**Background**

Nurses keep their wrists bare, so they need a watch that hangs from the edge of a tunic pocket. They use it to tell the time and to count a pulse, often with one hand busy. We need a nurse's fob watch: a small analogue watch hanging below a picture badge. Hospitals, schools and gift shops order it with many different pictures, and everything else stays the same.

**Goals**

- The wearer looks down and reads the dial the right way up, tipping it at least 90° from hanging.
- The face never turns round to the tunic by itself.
- Single seconds can be told apart on a visible dial at least 18 mm across.
- The picture is at least 30 mm across, and hides whatever holds the badge to the pocket.
- It goes on and off with one hand, with no more than 15 N from the thumb.
- A cell lasts at least 18 months, and a jeweller can change it with ordinary hand tools.

**Constraints**

- Volume: 100,000 a year.
- Pocket hems are 1 to 3 mm thick. The cloth must not be pierced.
- Overall length is at most 115 mm, width at most 40 mm and mass at most 35 g. The watch itself is at most 10 mm thick.
- It bears a downward pull of 30 N on the watch, and stays on when the wearer bends right over.
- It is splashed daily, and wiped with detergent or alcohol wipes. It is not immersed.
- The maker produces small metal and plastic accessories. It cannot drill holes finer than 0.5 mm and does not build watch movements. Assembly is by hand with small presses.

# The design

**1. What the wearer does to it**

Three loads matter: a 30 N snatch downward on the watch, up to 15 N from a thumb, and the watch's own weight when the wearer bends over. The pull must run from watch to pocket without relying on glue, because the badge is the piece that changes with each order and should go on last.

**2. Holding to a pocket without piercing it**

A brooch pin makes holes. A magnet pair would have to carry 30 N by friction: at 0.3 on both faces of the cloth that needs 30 / 0.6 = 50 N of attraction through a 3 mm hem, and magnets that strong are unwelcome near patients with pacemakers. I choose a sprung clip whose pivot ears come to rest on the pocket's edge. The downward pull then bears on the edge, and the spring only has to stop the clip lifting off.

Base and lever are 0.6 mm mild steel, turning on a 1.5 mm rivet. The lever opens 30° before its tail meets the base, which lifts the teeth 6.2 mm. The top of the chain stands 2.0 mm above the base, so a hem has a straight way in of 4.2 mm. A 0.6 mm ridge just below the teeth bends the cloth.

The spring is 1 mm stainless wire, 4.2 mm mean diameter, at about 1.8 N·mm per degree. Settled on the rivet it should be wound about 23° shut and up to 55° open:

- Teeth: 1.8 x 23 / 12 = 3.5 N.
- Thumb, 10 mm from the pivot: 1.8 x 55 / 10 = 10 N.

**3. A chain that cannot twist**

A chain of wire rings lets the face turn to the tunic, and so does a soft strap. I use flat links on parallel cross pins, which swing toward the face and back only. Four links of 6.8 mm pitch and an end link of 12 mm put 39.2 mm between the top and bottom pins. The top joint is nearly blocked by the badge, at 7° forward. The five below it share a 90° tip at 18° each, and any one of them can swing more than 110°.

Each link is one zinc casting: a tongue above, two side bars below, and a web between. The pins are 1 mm stainless steel, knurled at one end to bite in one prong, and free in the next tongue. At 30 N a pin sees 15 N x 0.9 mm / 0.098 mm³ = 138 MPa in bending.

The top link hangs on a 1 mm rivet through two knuckles curled from the clip base itself. Beside the slot for the tongue the base is 6.9 mm wide, and the rivet lies 0.9 mm off its middle plane. That gives 30 x 0.9 / 0.414 + 30 / 4.14 = 72 MPa.

**4. The badge sets the width**

The clip base is 31.7 x 12 mm over its knuckles and ears, 33 mm from corner to corner, so a 30 mm badge would show it. At 35.5 mm the badge hides it and stays under 40 mm. Acrylic can craze under alcohol wipes, so the badge is PBT, which stands up to them. It weighs about 3.7 g, 0.4 g more than in acrylic; in zinc it would weigh 19 g and take the whole to about 42 g.

It is glued to the base on a 0.6 mm pad, with two pegs to locate it. Without the pad, the top link would foul the badge by 0.25 mm; with it there is 0.35 mm of air.

**5. A dial read from above**

With 12 beside the chain, the wearer would see the dial upside down. So 6 lies next to the chain and 12 at the bottom, which puts the crown at 3 on the wearer's right.

A small seconds dial about 5 mm across would space its marks 0.26 mm apart. A centre seconds hand with 60 ticks at 8.9 mm radius spaces them 0.93 mm apart. Every fifth tick is wider, and the hand is red. Painted with the dial alone, the ticks would be white on white, so they are filled with black. The opening is 20.6 mm.

**6. Movement and case depth**

A bought three-hand quartz movement, 15.3 x 17.8 x 3.2 mm, fits within the dial's width. Its 28 mAh cell at about 1.5 µA lasts 28,000 / 1.5 = 18,700 hours, or 2.1 years. Eighteen months needs 20 mAh, so a much smaller cell would fail.

From the back forward the depth is 0.4 floor, 1.3 behind the movement, 3.2 movement, 2.3 for dial and hands, 1.0 glass and 0.1 rim: 8.3 mm. The riveted centre of the highest hand clears the glass by 0.22 mm.

An acetal spacer centres the movement. Its moulded leaf is bent by the back, and presses dial and movement against a ledge in the case.

**7. Closing the back in a thin wall**

Taken out to the case's full 26 mm, the wall at the rear is 1.9 mm. A 1 mm screw beside a 0.6 mm gasket would leave 0.3 mm of it in all. A snap-on cup needs no screws. A full ring with 0.06 mm of catch would stretch the skirt by 0.06 / 12.7, about 910 MPa, and the quarter-hard stainless strip yields at about 515 MPa. Three short lips let the skirt bend between them instead. A 0.5 mm slot under the rim takes a case knife.

The back squeezes a 0.6 mm gasket into 0.5 mm. A small ring seals the crown's pipe, and the glass is glued in.

**8. Making it at 100,000 a year**

- **Case, links, end link:** zinc die castings, drilled and chromed. Casting gives the case its lug and locating key in one piece. They need draft and a parting plane through the pin axis. The case's lips and gasket seat are turned afterwards.
- **Clip base and lever:** progressive dies, then nickel. One sheet thickness throughout.
- **Clip spring:** coiled wire.
- **Badge and spacer:** injection moulded, with draft and even walls.
- **Back:** drawn from 0.4 mm stainless strip, with its bead bored inside the skirt.
- **Dial and hands:** stamped. The dial is 0.4 mm brass with coined ticks, painted white; filling the ticks with black is one more operation on it. Hour and minute hands are nickelled brass; the seconds hand is aluminium, a third of brass's weight.
- **Crown:** turned from fluted brass rod.
- **Chain pins and dial feet:** headed from wire.
- **Bought:** movement with stem, cell, glass, gasket, crown seal, rivets, and the seconds hand's tube, whose 0.165 mm bore is beyond this shop.

**9. Order of assembly**

1. Weld the feet to the dial. Rivet the tube into the seconds hand.
2. Put the dial on the movement and press on the hour, minute and seconds hands.
3. Glue the glass into the case and load the movement from behind.
4. Cut the stem to length, fit crown and seal, and push the stem in through the case.
5. Add spacer, cell and gasket, and press on the back.
6. Rivet spring and lever to the clip base.
7. Hang the links from the base downward, then the watch.
8. Glue on the badge with the ordered picture.

**10. Check against the brief**

| Target | Verdict |
|---|---|
| Tips 90°, reads upright | Met: five joints, each over 110° |
| Face does not turn round | Met: all pins parallel |
| Dial 18 mm, single seconds | Dial met: 20.6 mm. Seconds to be tested: black ticks on white, 0.93 mm apart |
| Picture 30 mm, fixing hidden | Met: about 33 mm inside the rounded rim; the 35.5 mm disc covers the clip |
| One hand, thumb 15 N | Thumb met by calculation: about 10 N fully open. One-handed use to be tried on a pocket |
| Hems 1 to 3 mm, not pierced | Met: 4.2 mm way in, blunt teeth |
| Cell 18 months | Met by calculation: 2.1 years |
| Cell change with hand tools | To be tested, with a case knife |
| Length, width, mass | Met: 100.7 mm, 35.5 mm, 26 g |
| Watch 10 mm thick | Met: 8.3 mm |
| 30 N downward | Met by calculation: 138 MPa in the pins, where annealed 304 yields at about 205; 72 MPa in the base, where DC01 yields at 140 or more |
| Stays on when bending over | To be tested: friction 2 x 0.3 x 3.5 = 2.1 N against 0.26 N of weight |
| Splashes | To be tested |
| Detergent and alcohol wipes | To be tested: the badge's PBT stands up to alcohol, but print and glue have to be tried on it |

Weak spots that stay open:

- An upward tug of a few newtons takes the clip off the cloth. The buyer has yet to say whether that will do; if not, the spring must be stiffer.
- The back's skirt is estimated at 560 MPa at the lips. That is above the strip's yield before drawing hardens it, so it may take a slight set, and the tolerances let the catch grow from 0.06 to 0.08 mm. Before release the lips must be turned lower, until the stress at the largest catch is below the skirt's yield. About 105 N should shut it. Both need first samples.
- The bead has only 0.03 mm of stock a side, so the drawn cup's bore must be gauged.
- The hands' press fits are a few micrometres, and depend on the movement's pipes, which must be measured before the hands' punches are sized.

design.py (build123d, millimetres) builds the pieces and their assembly, and ends with product, the parts list, where each made piece names the folder of its shop programs. Its other words: bodies: what moves as one, the first standing still; joins: how the copies of a body hold; joints: a tree, each at 0 in the pose drawn; holds_by: the pair that keeps a setting, or hand, or load; flexible: thin and springy; stops: copies that meet at the end of a range; springs: their two ends; order: each copy with the way it comes from, and how far; show: about six seconds of the product at work; stands: false if it is held, hung or bolted down; mounted: what a wall, door or bench holds; limp: a chain's hinge; carries: the load of its use; yearly: how many are made in a year; spec: the ratings, loads, sizes and flows of such a product; tolerances: datums, sizes and fits that matter, by piece.

FILE: design.py
"""Nurse's fob watch: a quartz watch on a die-cast link chain, under a badge with a sprung clip."""

from math import acos, asin, atan2, degrees, hypot, radians, tan

from build123d import *


# Watch head: z points out of the dial, y to the lug, and z = 0 is the middle of the lug.
CASE_R = 13
CASE_FRONT, CASE_REAR = 4, -3.75
CASE_DRAFT = 2
CREASE_R, CREASE_Z = 11.85, 3  # where the bezel rises from the shoulder
SHOULDER_ROUND, BEZEL_ROUND = 1.05, 0.85
OPENING_R = 10.3
BORE_R = 10.95
LUG_W, LUG_R, LUG_Y = 2.3, 1.25, 16
KEY_W, KEY_R, KEY_H = 1.4, 10.55, 1.6  # rib that keeps dial and spacer from turning
STEP_Z, SPIGOT_R, TURN_STOCK = -2, 12.4, 0.2  # the back fits over a spigot and is stopped by this step
SHELF_Z, NECK_R = -3.4, 11.5  # the gasket's seat on the end of the spigot
LIPS, LIP_START, LIP_ARC = 3, 12, 20  # the back's skirt springs outward at three short lips, and inward between them
LIP_R, LIP_Z, LIP_LAND = 12.57, -2.37, 0.15  # crest between a long lead-in and a 45 degree catch
NOTCH_W, NOTCH_Z = 3, -1.6  # lets a blade under the skirt, outside the spigot and clear of the gasket
CRYSTAL_D = 21.5
CRYSTAL_T, CRYSTAL_Z, GLUE_GAP = 1, 2.9, 0.08

DIAL_D, DIAL_T, DIAL_Z, DIAL_HOLE = 21.7, 0.4, 0.6, 1.6
TICK_R, TICK_L, TICK_DEPTH, TICK_FLANK, TICKS = 8.9, 0.9, 0.12, 40, 60
TICK_W, BOLD_TICK_W = 0.24, 0.5
FOOT_D, FOOT_L, FOOT_HEAD_D, FOOT_HEAD_H = 0.7, 2, 1.2, 0.25
FEET = [(-5, 4.5), (5.5, -4)]

# 6 3/4 x 8 ligne three-hand movement, with an SR626SW cell and a tap 10 stem
MOVEMENT_W, MOVEMENT_L, MOVEMENT_D, MOVEMENT_END, MOVEMENT_H = 15.3, 17.8, 18.1, 7.1, 3.2
HOUR_SEAT, MINUTE_SEAT, SECOND_SEAT = 1.2, 0.7, 0.17
HOUR_TOP, MINUTE_TOP, SECOND_TOP = 0.95, 1.4, 1.85  # shaft ends over the dial seat
SHAFT_DEPTH = 1.5
CELL_D, CELL_H, CELL_AT, CELL_CLIP_T = 6.8, 2.6, (1, 5), 0.15
STEM_D, STEM_PITCH, STEM_DROP, STEM_PULL, STEM_ROOT = 0.9, 0.225, 1.1, 0.5, 3
STEM_Z = DIAL_Z - STEM_DROP

HAND_T, HAND_GRIP, TUBE_GRIP = 0.15, 0.01, 0.005  # thickness, and interference on the pipes and the seconds pin
HOUR_HAND = dict(hole=HOUR_SEAT - HAND_GRIP, collar=0.3, hub=2.2, neck=0.6, width=1.2, shoulder=1.8, reach=6.1, window=(2.2, 5.3, 0.55))
MINUTE_HAND = dict(hole=MINUTE_SEAT - HAND_GRIP, collar=0.2, hub=1.8, neck=0.5, width=1, shoulder=1.7, reach=8, window=(2.5, 7.4, 0.45))
NEEDLE_W, NEEDLE_L, NEEDLE_HUB = 0.25, 8.1, 1.2
NEEDLE_RINGS = [(5.5, 1.45, 0.95), (-2.7, 0.8, 0.3)]  # place, outside, inside: luminous dot and tail
CAP_D, CAP_H, CAP_HOLLOW = 0.75, 0.08, 0.35  # the seconds tube's thin rim, spun over
TUBE_D, TUBE_L = 0.35, 0.35  # the tube grips the pin for its whole length and bottoms on the tip
FLANGE_D, FLANGE_T, TUBE_NECK, NEEDLE_HOLE = 0.8, 0.1, 0.5, 0.53
HOUR_ANGLE, MINUTE_ANGLE, SECOND_ANGLE = 304, 59, 209  # clockwise from 12

CROWN_D, CROWN_L, CROWN_DOME, CROWN_GAP = 3.5, 2.1, 0.8, 0.15
FLUTES, FLUTE_DEPTH = 22, 0.2
PIPE_D, PIPE_L, PIPE_HOLE, PIPE_MOUTH = 2.1, 1.9, 2.2, 2.4  # the crown's pipe runs in the case
SEAL_D, SEAL_CORD, SEAL_ROOT, SEAL_W, SEAL_Z = 1.4, 0.45, 1.5, 0.7, -1.25  # ring and its groove on the pipe
CROWN_THREAD_L, CROWN_DRILL_D, CROWN_DRILL_L = 2.4, 0.7, 2.9
STEM_L = CASE_R + CROWN_GAP - PIPE_L + CROWN_THREAD_L - STEM_ROOT  # cut so that the crown screws home

BACK_R, BACK_T, BACK_H, BACK_Z, BACK_BEND = 12.9, 0.4, 2.2, -4.3, 0.6
BEAD_R, GROOVE_R, GROOVE_W, BEAD_EDGE = 12.53, 12.59, 0.2, 0.05  # bored in the skirt; the chromed lips overlap the bead by 0.06
BEAD_H = LIP_Z + LIP_R - BEAD_R - BACK_Z  # where the bead's catch begins
GASKET_D, GASKET_CORD = 2 * NECK_R, 0.6  # 60 Shore A
SPACER_R, SPACER_FLAT, SPACER_PLAY, SPACER_WINDOW_R, SPACER_ROUND = 10.8, 10.4, 0.1, 6.6, 0.3
CORING_R, CORING_W, CORING_ARC, CORING_STARTS = 9.25, 1, 30, (15, 135, 195, 315)
SPACER_GAP = 0.2  # to the back in the rear, and half of it to the dial in front
LEAF_W, LEAF_T, NUB_D, NUB_Y, LEAF_PRELOAD = 5, 0.8, 1.2, -0.7, 0.15  # the back bends this leaf, which holds the works forward
LEAF_END, LEAF_END_T, LEAF_TAPER = 0, 0.5, 5  # it thins toward its end, which stays clear of the movement when bent
SPACER_H = DIAL_Z - BACK_Z - BACK_T - SPACER_GAP

# Chain: a link is one casting of a tongue and two side bars, with its origin at the pin in the tongue.
# A bar is (top, length, inner edge, outer edge); an edge is (x at the ends, x in the middle).
LINKS, LINK_PITCH, END_PITCH = 4, 6.8, 12
LINK_T, LINK_CROWN, LINK_NOSE, WEB_T = 2.9, 0.3, 1.05, 1.9
LINK_DRAFT, LINK_EDGE = 3, 0.4
TONGUE = (1.35, 6.25, (-0.85, -1.25), (0.85, 1.25))
SIDE_BAR = (-2.15, 6.25, (1.65, 1.4), (3.45, 4.05))
END_BAR = (-2.05, 11.45, (1.3, 1.6), (3.55, 4.05))
PIN_D, PIN_L, KNURL_D, KNURL_L, KNURL_LEAD = 1, 7.5, 1.15, 1.8, 0.25
FORK_HOLE, EYE_D = 1.05, 1.1  # the knurl bites in the fork and the shank runs in the eye

BADGE_D, BADGE_Z = 35.5, 82.9
BADGE_T, BADGE_DOME, BADGE_EDGE = 3, 0.6, 1
PAD_H = 0.6  # the clip base is glued on this pad, which lifts the top link off the badge
PEG_D, PEG_H, PEG_HOLE, PEGS = 1.5, 0.5, 1.8, (9, -8)  # places along the clip base

# Clip: z points away from the badge, y up, and y = 0 is the pivot
CLIP_T, CLIP_BEND = 0.6, 0.6
BEND_OUT = CLIP_T + CLIP_BEND
BASE_W, BASE_TOP, BASE_ROUND = 12, 12.5, 1.5
PIVOT_D, PIVOT_H, EAR_R, EAR_PLAY = 1.5, 4, 2.3, 0.2
CHAIN_Y, CHAIN_H, CURL, SLOT_W, SLOT_L = -18, BEND_OUT, 285, 2.7, 1.8  # two curled knuckles, with the top link's tongue between them
RIDGE_Y, RIDGE_L, RIDGE_W, RIDGE_H = -13.2, 5.5, 0.6, 0.6  # the teeth bend the cloth over this ridge
LEVER_W, LEVER_H, LEVER_TAIL, LEVER_JAW, PAD_ROUND = 10.2, 3.4, 11.5, 12, 1.5
TEETH, TOOTH_H, TOOTH_TIP = 3, 0.8, 1
JAW_H = LEVER_H + PIVOT_H - CLIP_T
WIRE_D, COIL_R, COIL_PITCH, COILS, LEG_L, LEG_SPREAD, PRELOAD = 1, 2.1, 1.1, 6, 7, 4.1, 32
# A pair of ears is (width, foot below and above the hole, height of the hole, radius round it, hole).
BASE_EARS = (BASE_W, (3.5, 3.5), PIVOT_H, EAR_R, PIVOT_D + EAR_PLAY)
LEVER_EARS = (LEVER_W, (9, 10), LEVER_H, EAR_R, PIVOT_D + EAR_PLAY)
PLATE_W, WEB_W = BASE_W - 2 * BEND_OUT, LEVER_W - 2 * BEND_OUT
COIL_ANGLE = 360 * COILS + 180 - 2 * LEG_SPREAD
COIL_L = COIL_PITCH * COIL_ANGLE / 360

# Heights over the lowest point of the case: the chain's pins from the lug upward, and the clip's pivot
PIN_Z = [CASE_R + LUG_Y] + [CASE_R + LUG_Y + END_PITCH + k * LINK_PITCH for k in range(LINKS + 1)]
PIVOT_Z = PIN_Z[-1] - CHAIN_Y

LOW, HIGH = (Align.CENTER, Align.CENTER, Align.MIN), (Align.CENTER, Align.CENTER, Align.MAX)


def lean(height, angle):
    return height * tan(radians(angle))


def cross_hole(y, d, z=0):
    """A hole across the whole piece, along x."""
    return Solid.make_cylinder(d / 2, 40, Plane((-20, y, z), z_dir=(1, 0, 0)))


def case_casting():
    seat_r, ledge_z, step_z = CRYSTAL_D / 2 + GLUE_GAP, DIAL_Z + DIAL_T, STEP_Z - TURN_STOCK
    with BuildPart() as casting:
        with BuildSketch(Plane.XZ) as section:
            shoulder = (CASE_R - lean(CREASE_Z, CASE_DRAFT), CREASE_Z)
            bezel = (CREASE_R - 0.1, CASE_FRONT)
            Polygon((CASE_R, 0), shoulder, (CREASE_R, CREASE_Z), bezel, (seat_r + 0.03, CASE_FRONT), (seat_r, CRYSTAL_Z),
                    (OPENING_R + 0.05, CRYSTAL_Z), (OPENING_R, ledge_z), (BORE_R, ledge_z), (BORE_R + lean(ledge_z - CASE_REAR, 1.5), CASE_REAR),
                    (SPIGOT_R - lean(step_z - CASE_REAR, CASE_DRAFT), CASE_REAR), (SPIGOT_R, step_z), (CASE_R + lean(step_z, CASE_DRAFT), step_z), align=None)
            for corner, radius in ((shoulder, SHOULDER_ROUND), (bezel, BEZEL_ROUND)):
                fillet(section.vertices().sort_by_distance((*corner, 0))[0], radius)
        revolve(axis=Axis.Z)
        with BuildPart() as lug:
            with BuildSketch():
                with Locations((0, LUG_Y)):
                    Rectangle(LUG_W, 2 * (LUG_Y - CREASE_R))
            extrude(amount=LUG_R, both=True, taper=CASE_DRAFT)
            with BuildSketch(Plane.YZ):
                SlotCenterPoint((LUG_Y - 3, 0), (LUG_Y, 0), 2 * LUG_R)
            extrude(amount=LUG_W, both=True, mode=Mode.INTERSECT)
            fillet([e for e in lug.edges() if abs(e.center().X) > 1 and abs(e.center().Z) > 0.5 and e.center().Y > CASE_R], 0.25)
        with BuildSketch(Plane.XY.offset(ledge_z)):  # key
            with Locations((0, KEY_R + 0.5)):
                RectangleRounded(KEY_W, 1, 0.3)
        extrude(amount=-KEY_H, taper=CASE_DRAFT)
        with BuildSketch(Plane.XY.offset(step_z)):  # lips, with stock for turning
            for k in range(LIPS):
                start = LIP_START + 360 * k / LIPS
                SlotArc(Edge.make_circle(LIP_R - TURN_STOCK, start_angle=start, end_angle=start + LIP_ARC), 4 * TURN_STOCK)
        extrude(amount=CASE_REAR - step_z, taper=3)
        with BuildSketch(Plane.XY.offset(step_z)):  # notch
            with Locations((SPIGOT_R + 1, 0)):
                Rectangle(2, NOTCH_W)
        extrude(amount=NOTCH_Z - step_z, taper=5, mode=Mode.SUBTRACT)
    return casting.part


def spigot_profile():
    """Radius and height along the gasket's seat, the lead-in, the crest, the catch and the step."""
    return [(NECK_R, CASE_REAR), (NECK_R, SHELF_Z), (SPIGOT_R, SHELF_Z), (LIP_R, LIP_Z - LIP_LAND), (LIP_R, LIP_Z),
            (SPIGOT_R, LIP_Z + LIP_R - SPIGOT_R), (SPIGOT_R, STEP_Z), (CASE_R - 0.15, STEP_Z), (CASE_R, STEP_Z + 0.15)]


def make_case():
    with BuildPart() as case:
        add(case_casting())
        with BuildSketch(Plane.XZ):
            Polygon(*spigot_profile(), (CASE_R, CASE_REAR), align=None)
        revolve(axis=Axis.Z, mode=Mode.SUBTRACT)
        add(cross_hole(LUG_Y, EYE_D), mode=Mode.SUBTRACT)
        with Locations(Plane((-CASE_R, 0, STEM_Z), z_dir=(-1, 0, 0))):
            CounterSinkHole(PIPE_HOLE / 2, PIPE_MOUTH / 2, CASE_R - OPENING_R, 90)
    return case.part


def make_crystal():
    with BuildPart() as crystal:
        Cylinder(CRYSTAL_D / 2, CRYSTAL_T, align=LOW)
        chamfer(crystal.edges().filter_by(GeomType.CIRCLE), 0.12)
    return crystal.part


def dial_outline():
    with BuildSketch() as outline:
        Circle(DIAL_D / 2)
        with Locations((0, KEY_R + 0.85)):  # notch for the key
            RectangleRounded(KEY_W + 0.2, 2, 0.25, mode=Mode.SUBTRACT)
    return outline.sketch


def dial_ticks():
    with BuildPart() as ticks:
        with BuildSketch(Plane.XY.offset(DIAL_T)):
            with PolarLocations(TICK_R, TICKS):
                Rectangle(TICK_L, TICK_W)
            with PolarLocations(TICK_R, TICKS // 5):
                Rectangle(TICK_L, BOLD_TICK_W)
        extrude(amount=-TICK_DEPTH, taper=TICK_FLANK)
    return ticks.part


def make_dial():
    with BuildPart() as dial:
        extrude(dial_outline(), DIAL_T)
        Hole(DIAL_HOLE / 2)
        add(dial_ticks(), mode=Mode.SUBTRACT)
    return dial.part


def make_dial_foot():
    with BuildPart() as foot:
        Cylinder(FOOT_D / 2, FOOT_L, align=HIGH)
        Cylinder(FOOT_HEAD_D / 2, FOOT_HEAD_H, align=HIGH)
        chamfer(foot.faces().sort_by(Axis.Z)[0].edges(), 0.1)
    return foot.part


def blade_outline(hub, neck, width, shoulder, reach, **_):
    with BuildSketch() as outline:
        Polygon((0, 0), (reach, 0), (reach, 0.1), (reach - 0.7 * width, width / 2), (shoulder, width / 2),
                (shoulder - 0.25, neck / 2), (0, neck / 2), align=None)
        mirror(about=Plane.XZ)
        Circle(hub / 2)
    return outline.sketch


def blade_hand(sizes):
    start, end, width = sizes["window"]
    hole = sizes["hole"]
    with BuildPart() as hand:
        with BuildSketch():
            add(blade_outline(**sizes))
            with Locations(((start + end) / 2, 0)):
                SlotOverall(end - start, width, mode=Mode.SUBTRACT)
        extrude(amount=HAND_T)
        Cylinder((hole + HAND_T) / 2, sizes["collar"], align=HIGH)  # drawn collar
        Hole(hole / 2)
    return hand.part


def make_hour_hand():
    return blade_hand(HOUR_HAND)


def make_minute_hand():
    return blade_hand(MINUTE_HAND)


def needle_outline():
    tail = NEEDLE_RINGS[-1][0]
    with BuildSketch() as outline:
        with Locations(((NEEDLE_L + tail) / 2, 0)):
            SlotOverall(NEEDLE_L - tail, NEEDLE_W)
        Circle(NEEDLE_HUB / 2)
        for x, outside, _ in NEEDLE_RINGS:
            with Locations((x, 0)):
                Circle(outside / 2)
    return outline.sketch


def make_seconds_hand():
    with BuildPart() as hand:
        extrude(needle_outline(), HAND_T)
        Hole(NEEDLE_HOLE / 2)
        for x, _, inside in NEEDLE_RINGS:
            with Locations((x, 0)):
                Hole(inside / 2)
    return hand.part


def make_seconds_tube():
    """z = 0 is the flange that the hand lies on; the bore stays below it, out of the riveted neck."""
    with BuildPart() as tube:
        Cylinder(TUBE_D / 2, TUBE_L, align=HIGH)
        Cylinder(FLANGE_D / 2, FLANGE_T, align=HIGH)
        Cylinder((SECOND_SEAT - TUBE_GRIP) / 2, TUBE_L, align=HIGH, mode=Mode.SUBTRACT)
        Cylinder(TUBE_NECK / 2, HAND_T, align=LOW)
        with BuildSketch(Plane.XY.offset(HAND_T)):
            Circle(CAP_D / 2)
            Circle(CAP_HOLLOW / 2, mode=Mode.SUBTRACT)
        extrude(amount=CAP_H)
    return tube.part


def movement_outline(play=0):
    """The barrel-shaped casing fit, narrow along the stem."""
    side_r, end_r, flat = MOVEMENT_W / 2 + play, MOVEMENT_D / 2 + play, MOVEMENT_L / 2 + play
    corner = acos(MOVEMENT_END / MOVEMENT_D)
    with BuildSketch() as outline:
        with BuildLine():
            side = CenterArc((0, 0), side_r, 0, degrees(corner - acos(side_r / end_r)))
            end = CenterArc((0, 0), end_r, degrees(corner), degrees(asin(flat / end_r) - corner))
            Line(side @ 1, end @ 0)
            Line(end @ 1, (0, flat))
            mirror(about=Plane.XZ)
            mirror(about=Plane.YZ)
        make_face()
    return outline.sketch


def make_movement():
    with BuildPart() as movement:
        extrude(movement_outline(), -MOVEMENT_H, taper=0.5)
        chamfer(movement.edges().group_by(Axis.Z)[0], 0.25)
        Cylinder(HOUR_SEAT / 2 + 0.03, SHAFT_DEPTH, align=HIGH, mode=Mode.SUBTRACT)
        with Locations(*FEET):
            CounterBoreHole(FOOT_D / 2, FOOT_HEAD_D / 2 + 0.15, FOOT_HEAD_H + 0.1, FOOT_L + 0.3)
        with Locations((*CELL_AT, -MOVEMENT_H)):  # the cell's bay, and the plus clips that hold it on the minus contact
            Cylinder(CELL_D / 2 + 0.03, CELL_H + CELL_CLIP_T, align=LOW, mode=Mode.SUBTRACT)
            with PolarLocations(CELL_D / 2, 2):
                Box(0.8, 1.2, CELL_CLIP_T, align=LOW)
        with BuildSketch(Plane.YZ.offset(-STEM_ROOT)):
            with Locations((0, -STEM_DROP)):
                Circle(STEM_D / 2 + 0.02)
        extrude(amount=-MOVEMENT_W, mode=Mode.SUBTRACT)
    return movement.part


def shaft(d, top, inner=0):
    with BuildPart() as pipe:
        with BuildSketch(Plane.XY.offset(-SHAFT_DEPTH)):
            Circle(d / 2)
            if inner:
                Circle(inner / 2 + 0.03, mode=Mode.SUBTRACT)
        extrude(amount=SHAFT_DEPTH + top)
    return pipe.part


def make_hour_pipe():
    return shaft(HOUR_SEAT, HOUR_TOP, MINUTE_SEAT)


def make_minute_pipe():
    return shaft(MINUTE_SEAT, MINUTE_TOP, SECOND_SEAT)


def make_seconds_pin():
    return shaft(SECOND_SEAT, SECOND_TOP)


def make_stem():
    with BuildPart() as stem:
        Cylinder(STEM_D / 2, STEM_L, align=LOW)
    return stem.part


def make_cell():
    with BuildPart() as cell:
        Cylinder(CELL_D / 2, CELL_H - 0.2, align=LOW)
        fillet(cell.edges().filter_by(GeomType.CIRCLE), 0.25)
        Cylinder(CELL_D / 2 - 0.8, CELL_H, align=LOW)
    return cell.part


def fluted_section():
    with BuildSketch() as section:
        Circle(CROWN_D / 2)
        with PolarLocations(CROWN_D / 2 - FLUTE_DEPTH, FLUTES):
            Polygon((0, 0.04), (0, -0.04), (0.25, -0.2), (0.25, 0.2), align=None, mode=Mode.SUBTRACT)
    return section.sketch


def make_crown():
    r, band = CROWN_D / 2 + 0.05, CROWN_L - CROWN_DOME
    with BuildPart() as crown:
        with BuildSketch(Plane.XZ):
            with BuildLine():
                Polyline((0, CROWN_L), (0, -PIPE_L), (PIPE_D / 2 - 0.1, -PIPE_L), (PIPE_D / 2, 0.1 - PIPE_L), (PIPE_D / 2, 0), (r - 0.25, 0), (r, 0.25), (r, band))
                TangentArc((0, CROWN_L), (r, band), tangent=(1, 0))
            make_face()
        revolve(axis=Axis.Z)
        extrude(fluted_section(), CROWN_L, both=True, mode=Mode.INTERSECT)
        with BuildSketch(Plane.XY.offset(SEAL_Z)):
            Circle(PIPE_D)
            Circle(SEAL_ROOT / 2, mode=Mode.SUBTRACT)
        extrude(amount=SEAL_W / 2, both=True, mode=Mode.SUBTRACT)
        with Locations((0, 0, -PIPE_L)):
            Cylinder(CROWN_DRILL_D / 2, CROWN_DRILL_L, align=LOW, mode=Mode.SUBTRACT)
            Cylinder(STEM_D / 2, CROWN_THREAD_L, align=LOW, mode=Mode.SUBTRACT)
    return crown.part


def spacer_disc():
    """z = 0 is the back of the dial."""
    with BuildPart() as disc:
        with BuildSketch(Plane.XY.offset(-SPACER_GAP / 2)):
            Circle(SPACER_R)
        extrude(amount=SPACER_GAP / 2 - SPACER_H, taper=2)
        split(bisect_by=Plane((0, -SPACER_FLAT, 0), z_dir=(0, 1, lean(1, 2))))  # the flat keeps the gate's stub off the case
    return disc.part

def make_spacer():
    with BuildPart() as spacer:
        add(spacer_disc())
        with BuildPart(mode=Mode.SUBTRACT) as pockets:  # the movement's pocket, and the coring beside it
            with BuildSketch():
                add(movement_outline(SPACER_PLAY))
                for start in CORING_STARTS:
                    SlotArc(Edge.make_circle(CORING_R, start_angle=start, end_angle=start + CORING_ARC), CORING_W)
            extrude(amount=-MOVEMENT_H, taper=0.75)
            fillet(pockets.edges().group_by(Axis.Z)[0], SPACER_ROUND)
        with BuildPart(mode=Mode.SUBTRACT) as relief:  # room for the leaf to bend
            Cylinder(SPACER_WINDOW_R - 0.1, SPACER_H - LEAF_T, align=HIGH)
            fillet(relief.edges().group_by(Axis.Z)[0], 0.25)
        with BuildSketch() as window:  # window to the cell and the stem's release, round the leaf
            Circle(SPACER_WINDOW_R)
            with Locations(CELL_AT):
                Circle(CELL_D / 2 + 0.25)
            with Locations((0, LEAF_END - SPACER_R / 2)):
                RectangleRounded(LEAF_W, SPACER_R, 1.5, mode=Mode.SUBTRACT)
            fillet(window.vertices().group_by(Axis.Y)[0], 0.5)
        extrude(amount=-SPACER_H, mode=Mode.SUBTRACT)
        with BuildSketch(Plane.YZ):  # taper of the leaf
            with Locations((LEAF_END, -SPACER_H)):
                Polygon((-LEAF_TAPER, LEAF_T), (0, LEAF_END_T), (0, LEAF_T), align=None)
        extrude(amount=LEAF_W / 2, both=True, mode=Mode.SUBTRACT)
        with BuildSketch():  # slot for the stem
            with Locations((-SPACER_R, 0)):
                Rectangle(SPACER_R, STEM_D + 0.5)
        extrude(amount=-STEM_DROP - STEM_D, taper=3, mode=Mode.SUBTRACT)
        with BuildSketch():  # groove for the key
            with Locations((0, KEY_R + 0.8)):
                RectangleRounded(KEY_W + 0.3, 2, 0.25)
        extrude(amount=-KEY_H, taper=1, mode=Mode.SUBTRACT)
        with Locations((0, NUB_Y, -SPACER_H)):  # drawn unbent, so the nub stands in the back by the preload
            Cone(NUB_D / 4, NUB_D / 2, SPACER_GAP + LEAF_PRELOAD, align=HIGH)
    return spacer.part


def dish(inset, height=BACK_H):
    """What lies in front of the back's outer skin, less an inset; z = 0 is the outer face."""
    with BuildPart() as body:
        with Locations((0, 0, inset)):
            Cylinder(BACK_R - inset, height - inset, align=LOW)
        fillet(body.edges().group_by(Axis.Z)[0], BACK_BEND + BACK_T - inset)
    return body.part


def skirt_profile():
    """Radius and height inside the skirt: along the bead, its catch, and a groove that runs out at the corner."""
    groove_h = BEAD_H + BEAD_R - GROOVE_R
    return [(BEAD_R + BEAD_EDGE, BACK_H), (BEAD_R, BACK_H - BEAD_EDGE), (BEAD_R, BEAD_H), (GROOVE_R, groove_h),
            (GROOVE_R, groove_h - GROOVE_W), (BACK_R - BACK_T, BACK_T + BACK_BEND)]


def make_back():
    with BuildPart() as back:
        add(dish(0))
        add(dish(BACK_T), mode=Mode.SUBTRACT)
        with BuildSketch(Plane.XZ):
            Polygon(*skirt_profile(), (0, BACK_T + BACK_BEND), (0, BACK_H), align=None)
        revolve(axis=Axis.Z, mode=Mode.SUBTRACT)
    return back.part


def o_ring(bore, cord):
    with BuildPart() as ring:
        Torus((bore + cord) / 2, cord / 2)
    return ring.part


def make_gasket():
    return o_ring(GASKET_D, GASKET_CORD)


def make_crown_seal():
    return o_ring(SEAL_D, SEAL_CORD)


def bar(top, length, inner, outer):
    """One pillow-shaped bar of a link: barrelled in plan, crowned along its length, round at its ends."""
    middle, bottom, end_t = top - length / 2, top - length, LINK_T / 2 - LINK_CROWN
    with BuildPart() as body:
        with BuildSketch():
            with BuildLine():
                a, b = [ThreePointArc((end, top + 0.1), (mid, middle), (end, bottom - 0.1)) for end, mid in (inner, outer)]
                Line(a @ 0, b @ 0)
                Line(a @ 1, b @ 1)
            make_face()
        extrude(amount=LINK_T / 2 + 0.1, taper=LINK_DRAFT)
        with BuildSketch(Plane.YZ) as side:
            with BuildLine():
                ThreePointArc((top, end_t), (middle, LINK_T / 2), (bottom, end_t))
                Polyline((top, end_t), (top, 0), (bottom, 0), (bottom, end_t))
            make_face()
            fillet(side.vertices().group_by(Axis.Y)[-1], LINK_NOSE)
        extrude(amount=5, both=True, mode=Mode.INTERSECT)
        flanks = body.faces().filter_by(GeomType.CONE)
        fillet([e for e in flanks.edges() if e.center().Z > 0.01], LINK_EDGE)
        mirror(about=Plane.XY)
    return body.part


def link_casting(side_bar):
    top, bottom = side_bar[0] - 0.1, TONGUE[0] - TONGUE[1] + 0.2
    with BuildPart() as casting:
        add(bar(*side_bar))
        mirror(about=Plane.YZ)
        add(bar(*TONGUE))
        with BuildSketch(Plane.YZ):  # web that joins the three bars
            with Locations(((top + bottom) / 2, 0)):
                SlotOverall(top - bottom, WEB_T)
        extrude(amount=2.4, both=True)
    return casting.part


def link(side_bar, pitch):
    with BuildPart() as body:
        add(link_casting(side_bar))
        add([cross_hole(0, EYE_D), cross_hole(-pitch, FORK_HOLE)], mode=Mode.SUBTRACT)
    return body.part


def make_link():
    return link(SIDE_BAR, LINK_PITCH)


def make_end_link():
    return link(END_BAR, END_PITCH)


def make_chain_pin():
    with BuildPart() as pin:
        Cylinder(PIN_D / 2, PIN_L)
        with Locations((0, 0, PIN_L / 2)):
            Cylinder(KNURL_D / 2, KNURL_L, align=HIGH)
        with Locations((0, 0, PIN_L / 2 - KNURL_L)):
            Cone(PIN_D / 2, KNURL_D / 2, KNURL_LEAD, align=HIGH)
        ends = pin.faces().filter_by(Plane.XY).sort_by(Axis.Z)
        chamfer(ends[0].edges() + ends[-1].edges(), 0.1)
    return pin.part


def make_badge():
    r = BADGE_D / 2
    rim = (r - lean(BADGE_T - BADGE_DOME, 2), BADGE_T - BADGE_DOME)
    with BuildPart() as badge:
        with BuildSketch(Plane.XZ) as section:
            with BuildLine():
                Polyline((0, BADGE_T), (0, 0), (r, 0), rim)
                TangentArc((0, BADGE_T), rim, tangent=(1, 0))
            make_face()
            fillet(section.vertices().sort_by_distance((*rim, 0))[0], BADGE_EDGE)
        revolve(axis=Axis.Z)
        with BuildSketch():
            with Locations((0, PIVOT_Z - BADGE_Z)):
                add(base_outline())
        extrude(amount=-PAD_H, taper=3)
        fillet([e for e in badge.edges(Select.LAST) if abs(e.center().Z) < 0.01 and e.length < BADGE_D], 0.3)
        with Locations(*[(0, PIVOT_Z - BADGE_Z + y, -PAD_H) for y in PEGS]):  # pegs that locate the clip
            Cone(PEG_D / 2 - 0.05, PEG_D / 2, PEG_H, align=HIGH)
    return badge.part


def ear_outline(foot, height, r):
    """An ear in side view: it rises from the end of its bend to a round about its hole."""
    up, (below, above) = height - BEND_OUT, foot
    low, high = [degrees(atan2(-up, reach) + acos(r / hypot(reach, up))) for reach in foot]
    with BuildSketch() as outline:
        with BuildLine():
            head = CenterArc((0, height), r, high, 180 - low - high)
            Polyline(head @ 1, (-below, BEND_OUT), (-below, 0), (above, 0), (above, BEND_OUT), head @ 0)
        make_face()
    return outline.sketch


def ears(width, foot, height, r, hole):
    """Two ears bent up from the sheet, with a hole through both."""
    with BuildPart() as pair:
        with BuildSketch(Plane.XZ):
            with Locations((0, 10)):
                RectangleRounded(width, 20, BEND_OUT)
                RectangleRounded(width - 2 * CLIP_T, 20 - 2 * CLIP_T, CLIP_BEND, mode=Mode.SUBTRACT)
        extrude(amount=sum(foot), both=True)
        with BuildSketch(Plane.YZ):
            add(ear_outline(foot, height, r))
        extrude(amount=width, both=True, mode=Mode.INTERSECT)
        add(cross_hole(0, hole, height), mode=Mode.SUBTRACT)
    return pair.part


def base_outline(bottom=CHAIN_Y):
    with BuildSketch() as outline:
        with Locations((0, (BASE_TOP + bottom) / 2)):
            Rectangle(PLATE_W, BASE_TOP - bottom)
        fillet(outline.vertices().group_by(Axis.Y)[-1], BASE_ROUND)
        with Locations((0, CHAIN_Y + SLOT_L - 5)):
            RectangleRounded(SLOT_W, 10, 0.5, mode=Mode.SUBTRACT)
    return outline.sketch


def make_clip_base():
    with BuildPart() as base:
        extrude(base_outline(), CLIP_T)
        revolve(base.faces().group_by(Axis.Y)[0], Axis((0, CHAIN_Y, CHAIN_H), (-1, 0, 0)), CURL)
        add(ears(*BASE_EARS))
        for z, mode in ((CLIP_T, Mode.ADD), (0, Mode.SUBTRACT)):  # embossed ridge
            with BuildSketch(Plane.XY.offset(z)):
                with Locations((0, RIDGE_Y)):
                    RectangleRounded(RIDGE_L + 2 * RIDGE_H, RIDGE_W + 2 * RIDGE_H, RIDGE_H + 0.25)
            extrude(amount=RIDGE_H, taper=45, mode=mode)
        with Locations(*[(0, y) for y in PEGS]):
            Hole(PEG_HOLE / 2)
    return base.part


def lever_outline():
    with BuildSketch() as outline:
        with Locations((0, BEND_OUT - LEVER_JAW)):
            Rectangle(WEB_W, LEVER_JAW - BEND_OUT + LEVER_TAIL, align=(Align.CENTER, Align.MIN))
        fillet(outline.vertices().group_by(Axis.Y)[-1], PAD_ROUND)
    return outline.sketch


def jaw_outline():
    """The jaw seen along the lever, with its blunt teeth."""
    pitch = (WEB_W - TOOTH_TIP) / (TEETH - 1)
    with BuildSketch() as outline:
        Rectangle(WEB_W, JAW_H, align=(Align.CENTER, Align.MIN))
        with Locations((0, JAW_H - TOOTH_H / 2)), GridLocations(pitch, 0, TEETH - 1, 1):
            Trapezoid(pitch - TOOTH_TIP, TOOTH_H, 50, rotation=180, mode=Mode.SUBTRACT)
    return outline.sketch


def make_clip_lever():
    with BuildPart() as lever:
        with BuildSketch(Plane.YZ):  # jaw
            with Locations((10 - LEVER_JAW, 10)):
                RectangleRounded(20, 20, BEND_OUT)
                RectangleRounded(20 - 2 * CLIP_T, 20 - 2 * CLIP_T, CLIP_BEND, mode=Mode.SUBTRACT)
        extrude(amount=WEB_W, both=True)
        with BuildSketch(Plane.XZ):
            add(jaw_outline())
        extrude(amount=LEVER_JAW + 1, mode=Mode.INTERSECT)
        extrude(lever_outline(), CLIP_T)
        add(ears(*LEVER_EARS))
    return lever.part


def spring_path():
    """Along the wire: a leg, the coil about z, a leg. Both legs point toward -x."""
    coil = Pos(0, 0, -COIL_L / 2) * Rot(0, 0, LEG_SPREAD - 90) * Edge.make_helix(COIL_PITCH, COIL_L, COIL_R)
    leg_in, leg_out = [LEG_L * Vector((coil % end).X, (coil % end).Y).normalized() for end in (0, 1)]
    return Wire([Edge.make_line(coil @ 0 - leg_in, coil @ 0), coil, Edge.make_line(coil @ 1, coil @ 1 + leg_out)])


def make_clip_spring():
    path = spring_path()
    with BuildPart() as spring:
        with BuildSketch(Plane(path @ 0, z_dir=path % 0)):
            Circle(WIRE_D / 2)
        sweep(path=path, is_frenet=True, transition=Transition.TRANSFORMED)
    return spring.part


def rivet(d, grip):
    with BuildPart() as body:
        with BuildSketch(Plane.XZ):
            with BuildLine():
                Polyline((0, 0.6 * d), (0, -grip / 2), (d / 2, -grip / 2), (d / 2, 0), (0.875 * d, 0))
                TangentArc((0, 0.6 * d), (0.875 * d, 0), tangent=(1, 0))
            make_face()
        revolve(axis=Axis.Z)
        mirror(about=Plane.XY.offset(-grip / 2))
    return body.part


def make_clip_rivet():
    return rivet(PIVOT_D, BASE_W)


def make_chain_rivet():
    return rivet(PIN_D, PLATE_W)


# The chain hangs in the plane y = 0.
FACING, ACROSS = Rot(90, 0, 0), Rot(0, 90, 0)
HEAD = Pos(0, 0, CASE_R) * FACING
WORKS = HEAD * Pos(0, 0, DIAL_Z)
STEM = HEAD * Pos(0, 0, STEM_Z) * Rot(0, -90, 0)
CLIP = Pos(0, -CHAIN_H, PIVOT_Z) * FACING * Rot(0, 180, 0)
PIVOT = Pos(0, PIVOT_H - CHAIN_H, PIVOT_Z)
SPRING = PIVOT * Pos(0, (LEVER_H - PIVOT_H) / 2, 0) * ACROSS


def hand_place(top, angle):
    return WORKS * Pos(0, 0, top - HAND_T) * Rot(0, 0, -90 - angle)


if __name__ == "__main__":
    link_part, pin, foot = make_link(), make_chain_pin(), make_dial_foot()
    assembly = Compound(children=[
        CLIP * make_clip_base(),  # Clip base-1
        Pos(0, -CHAIN_H - PAD_H, BADGE_Z) * FACING * make_badge(),  # Badge-1
        PIVOT * Pos(0, LEVER_H, 0) * FACING * make_clip_lever(),  # Clip lever-1
        SPRING * make_clip_spring(),  # Clip spring-1
        PIVOT * Pos(BASE_W / 2, 0, 0) * ACROSS * make_clip_rivet(),  # Clip rivet-1
        Pos(PLATE_W / 2, 0, PIN_Z[-1]) * ACROSS * make_chain_rivet(),  # Chain rivet-1
        *[Pos(0, 0, z) * FACING * link_part for z in PIN_Z[:1:-1]],  # Link
        Pos(0, 0, PIN_Z[1]) * FACING * make_end_link(),  # End link-1
        *[Pos(0, 0, z) * ACROSS * pin for z in PIN_Z[-2::-1]],  # Chain pin
        HEAD * make_case(),  # Case-1
        HEAD * Pos(0, 0, CRYSTAL_Z) * make_crystal(),  # Crystal-1
        WORKS * make_dial(),  # Dial-1
        *[WORKS * Pos(x, y) * foot for x, y in FEET],  # Dial foot
        WORKS * make_movement(),  # Movement-1
        WORKS * make_hour_pipe(),  # Hour pipe-1
        WORKS * make_minute_pipe(),  # Minute pipe-1
        WORKS * make_seconds_pin(),  # Seconds pin-1
        hand_place(HOUR_TOP, HOUR_ANGLE) * make_hour_hand(),  # Hour hand-1
        hand_place(MINUTE_TOP, MINUTE_ANGLE) * make_minute_hand(),  # Minute hand-1
        hand_place(SECOND_TOP + HAND_T, SECOND_ANGLE) * make_seconds_hand(),  # Seconds hand-1
        WORKS * Pos(0, 0, SECOND_TOP) * make_seconds_tube(),  # Seconds tube-1
        STEM * Pos(0, 0, STEM_ROOT) * make_stem(),  # Stem-1
        STEM * Pos(0, 0, CASE_R + CROWN_GAP) * make_crown(),  # Crown-1
        STEM * Pos(0, 0, CASE_R + CROWN_GAP + SEAL_Z) * make_crown_seal(),  # Crown seal-1
        WORKS * Pos(*CELL_AT, CELL_CLIP_T - MOVEMENT_H) * make_cell(),  # Cell-1
        WORKS * make_spacer(),  # Spacer-1
        HEAD * Pos(0, 0, (SHELF_Z + BACK_Z + BACK_T) / 2) * make_gasket(),  # Gasket-1
        HEAD * Pos(0, 0, BACK_Z) * make_back(),  # Back-1
    ])

QUARTZ = "quartz watch movement 6 3/4 x 8 ligne, three hands, 1.55 V, with stem"
X, FRONT, REAR, LEFT = [1, 0, 0], [0, -1, 0], [0, 1, 0], [-1, 0, 0]
CHAIN = [f"link {k + 1}" for k in range(LINKS)] + ["end link"]
HANGING = [f"Link-{k + 1}" for k in range(LINKS)] + ["End link-1"]
CLIP_OPEN = round(degrees(atan2(LEVER_H - CLIP_T, LEVER_TAIL) + asin((PIVOT_H - CLIP_T) / hypot(LEVER_H - CLIP_T, LEVER_TAIL))), 1)
TOP_SWING, LINK_SWING, WATCH_SWING = [-130, 7], [-117, 117], [-115, 123]  # until lever or badge, the next link, or back or case is met
LEG_TIPS = [list((SPRING * Pos(spring_path() @ end)).position) for end in (0, 1)]

product = {
    "name": "Nurse's fob watch with clip-on badge",
    "yearly": 100000,
    "pieces": {
        "Clip base": {"folder": "clip_base", "material": "steel DC01", "finish": "nickel"},
        "Clip lever": {"folder": "clip_lever", "material": "steel DC01", "finish": "nickel"},
        "Clip spring": {"folder": "clip_spring", "material": "stainless spring steel 301", "finish": "stainless steel", "flexible": True},
        # The rivets' tails are spun over, which leaves ears and knuckles unsqueezed; both ends are drawn as round heads
        "Clip rivet": {"bought": f"RIVET {PIVOT_D}x{BASE_W}"},
        "Chain rivet": {"bought": f"RIVET {PIN_D}x{PLATE_W:g}"},
        "Badge": {"folder": "badge", "material": "PBT", "finish": "#f9e9f2 plastic"},  # stands up to alcohol wipes
        "Link": {"folder": "link", "material": "zinc", "finish": "chrome"},
        "End link": {"folder": "end_link", "material": "zinc", "finish": "chrome"},
        "Chain pin": {"folder": "chain_pin", "material": "stainless steel 304", "finish": "stainless steel"},
        "Case": {"folder": "case", "material": "zinc", "finish": "chrome"},
        "Crystal": {"bought": f"mineral watch glass, flat, {CRYSTAL_D} x {CRYSTAL_T}", "material": "glass", "finish": "clear", "grams": 0.9},
        "Dial": {"folder": "dial", "material": "brass C260", "finish": "white paint"},  # the ticks are then filled with black
        "Dial foot": {"folder": "dial_foot", "material": "brass C260", "finish": "brass"},
        "Movement": {"bought": QUARTZ, "material": "acetal and steel", "finish": "steel", "grams": 1.3},
        "Hour pipe": {"bought": QUARTZ, "material": "brass", "finish": "brass", "grams": 0.014},
        "Minute pipe": {"bought": QUARTZ, "material": "brass", "finish": "brass", "grams": 0.008},
        "Seconds pin": {"bought": QUARTZ, "material": "steel", "finish": "steel", "grams": 0.0006},
        "Stem": {"bought": QUARTZ, "material": "steel", "finish": "steel", "grams": 0.05,
                 "threads": [{"male": True, "d": STEM_D, "pitch": STEM_PITCH, "from": [0, 0, STEM_L], "to": [0, 0, STEM_L - 4]}]},
        "Cell": {"bought": "silver oxide button cell SR626SW, 1.55 V, 28 mAh", "material": "nickel steel can with filling", "finish": "steel", "grams": 0.4},
        "Hour hand": {"folder": "hour_hand", "material": "brass C260", "finish": "nickel"},
        "Minute hand": {"folder": "minute_hand", "material": "brass C260", "finish": "nickel"},
        "Seconds hand": {"folder": "seconds_hand", "material": "aluminium 5052-H32", "finish": "#c0182a paint"},  # light enough for the motor to lift
        # A stock part for this movement, Swiss-turned and micro-drilled; painted with its hand, after riveting
        "Seconds tube": {"bought": f"seconds-hand tube for a {SECOND_SEAT} pin, brass", "material": "brass", "finish": "#c0182a paint", "grams": 0.001},
        "Crown": {"folder": "crown", "material": "brass C360", "finish": "chrome"},
        "Crown seal": {"bought": f"ORING {SEAL_D}x{SEAL_CORD}", "material": "rubber NBR"},
        "Spacer": {"folder": "spacer", "material": "acetal (POM)", "finish": "white plastic"},
        "Gasket": {"bought": f"ORING {GASKET_D:g}x{GASKET_CORD}", "material": "rubber NBR"},
        "Back": {"folder": "back", "material": "stainless steel 304", "finish": "stainless steel"},  # quarter-hard strip
    },
    "bodies": {
        "clip": ["Clip base-1", "Badge-1", "Clip rivet-1", "Chain rivet-1", "Clip spring-1"],
        "lever": ["Clip lever-1"],
        **{body: [copy, f"Chain pin-{k + 1}"] for k, (body, copy) in enumerate(zip(CHAIN, HANGING))},
        "watch": ["Case-1", "Crystal-1", "Dial-1", "Dial foot-1", "Dial foot-2", "Movement-1", "Cell-1", "Spacer-1", "Gasket-1", "Back-1"],
        "hour": ["Hour pipe-1", "Hour hand-1"],
        "minute": ["Minute pipe-1", "Minute hand-1"],
        "seconds": ["Seconds pin-1", "Seconds tube-1", "Seconds hand-1"],
        "crown": ["Stem-1", "Crown-1", "Crown seal-1"],
    },
    "joins": [
        ["Badge-1", "Clip base-1", "glue"],
        *[[f"Chain pin-{k + 1}", copy, "press"] for k, copy in enumerate(HANGING)],
        ["Crystal-1", "Case-1", "glue"],
        *[[f"Dial foot-{k}", "Dial-1", "weld"] for k in (1, 2)],  # projection welds
        ["Hour hand-1", "Hour pipe-1", "press"],
        ["Minute hand-1", "Minute pipe-1", "press"],
        ["Seconds tube-1", "Seconds hand-1", "stake"],
        ["Seconds tube-1", "Seconds pin-1", "press"],
        ["Crown-1", "Stem-1", "glue"],  # screwed on, with thread lock
        ["Cell-1", "Movement-1", "snap"],
        ["Back-1", "Case-1", "snap"],
    ],
    "joints": [
        {"name": "clip", "type": "hinge", "on": "clip", "moves": "lever", "at": list(PIVOT.position), "axis": X, "range": [0, CLIP_OPEN]},
        *[{"name": body, "type": "hinge", "on": above, "moves": body, "at": [0, 0, z], "axis": LEFT, "range": TOP_SWING if above == "clip" else LINK_SWING, "limp": True}
          for above, body, z in zip(["clip"] + CHAIN, CHAIN, PIN_Z[::-1])],
        {"name": "watch", "type": "hinge", "on": CHAIN[-1], "moves": "watch", "at": [0, 0, PIN_Z[0]], "axis": LEFT, "range": WATCH_SWING, "holds_by": "hand"},
        *[{"name": hand, "type": "hinge", "on": "watch", "moves": hand, "at": list(WORKS.position), "axis": REAR} for hand in ("seconds", "minute", "hour")],
        {"name": "crown", "type": "turn-slide", "on": "watch", "moves": "crown", "at": list(STEM.position), "axis": LEFT, "range": [0, STEM_PULL]},
    ],
    "stops": [
        *[{"joint": "clip", "at": end, "between": ["Clip lever-1", "Clip base-1"]} for end in (0, CLIP_OPEN)],
        *[{"joint": "watch", "at": end, "between": [copy, "End link-1"]} for end, copy in zip(WATCH_SWING, ("Back-1", "Case-1"))],
    ],
    "springs": [{"copy": "Clip spring-1", "from": ["clip", LEG_TIPS[0]], "to": ["lever", LEG_TIPS[1]]}],

    "order": [
        {"group": "dial", "steps": [{"put": ["Dial-1"]}, {"put": ["Dial foot-1", "Dial foot-2"], "from": REAR, "travel": 5}]},
        {"group": "needle", "steps": [{"put": ["Seconds hand-1"]}, {"put": ["Seconds tube-1"], "from": REAR, "travel": 3}]},
        {"group": "works", "steps": [
            {"put": ["Movement-1", "Hour pipe-1", "Minute pipe-1", "Seconds pin-1"]},
            {"put": ["@dial"], "from": FRONT, "travel": 6},
            *[{"put": [hand], "from": FRONT, "travel": 4} for hand in ("Hour hand-1", "Minute hand-1", "@needle")]]},
        # The stem comes in the movement; it is drawn out and cut to length before it takes the crown
        {"group": "crown", "steps": [{"put": ["Crown-1"]}, {"put": ["Crown seal-1"], "from": X, "travel": 3}, {"put": ["Stem-1"], "from": X, "travel": 5}]},
        {"group": "watch", "steps": [
            {"put": ["Case-1"]},
            {"put": ["Crystal-1"], "from": FRONT, "travel": 5},
            {"put": ["@works"], "from": REAR, "travel": 10},
            {"put": ["@crown"], "from": LEFT, "travel": 14},
            *[{"put": [f"{name}-1"], "from": REAR, "travel": 8} for name in ("Spacer", "Cell", "Gasket", "Back")]]},
        {"put": ["Clip base-1"]},
        {"put": ["Clip spring-1"], "from": REAR, "travel": 10},
        {"put": ["Clip lever-1"], "from": REAR, "travel": 10},
        {"put": ["Clip rivet-1"], "from": X, "travel": 16},
        *[step for copy, fastener in zip(HANGING + ["@watch"], ["Chain rivet-1"] + [f"Chain pin-{k + 1}" for k in range(LINKS + 1)])
          for step in ({"put": [copy], "from": [0, 0, -1], "travel": 8}, {"put": [fastener], "from": X, "travel": 10})],
        {"put": ["Badge-1"], "from": FRONT, "travel": 5},
    ],
    "show": [
        {"move": {"clip": CLIP_OPEN}, "seconds": 0.5},
        {"move": {"clip": 0}, "seconds": 0.4},
        {"move": {"crown.slide": STEM_PULL}, "seconds": 0.3},
        {"move": {"crown.turn": 720, "minute": 360, "hour": 30}, "seconds": 1.2},
        {"move": {"crown.slide": 0}, "seconds": 0.3},
        {"move": {"seconds": 360, "minute": 366, "hour": 30.5}, "seconds": 2, "steady": True},
        {"move": {body: 18 for body in CHAIN[1:] + ["watch"]}, "seconds": 0.8},
        {"move": {body: 0 for body in CHAIN[1:] + ["watch"]}, "seconds": 0.8},
    ],
    "carries": [{"on": ["Case-1"], "newtons": 30}],
    "stands": False,
    "mounted": ["Clip base-1"],  # nothing is bolted down: the clip sits on a pocket's edge and grips the cloth
    "tolerances": {
        "Case": {"features": [{"at": [0, 0, LIP_Z - LIP_LAND / 2], "d": 2 * LIP_R, "size": "js8"}]},  # with the bead's band, the overlap is 0.04 to 0.08
        "Back": {"features": [{"at": [0, 0, BEAD_H + BEAD_EDGE], "d": 2 * BEAD_R, "size": "JS8"}]},
        # The hands' holes leave room for the nickel
        **{f"{name} hand": {"features": [{"at": [0, 0, 0], "d": sizes["hole"], "size": [0, 0.01]}]}
           for name, sizes in (("Hour", HOUR_HAND), ("Minute", MINUTE_HAND))},
    },
    "spec": {
        "size": [35.5, None, 100.5], "grams": 26, "volts": 1.55, "use": "held", "celsius": [-5, 50], "drop_mm": 1000,  # worn on a tunic, and held only to be read
        "loads": [{"on": "Clip lever-1", "newtons": 15, "way": FRONT, "at": [0, PIVOT.position.Y + LEVER_H, PIVOT_Z + LEVER_TAIL - 1.5]}],  # a thumb on the pad
    },
}
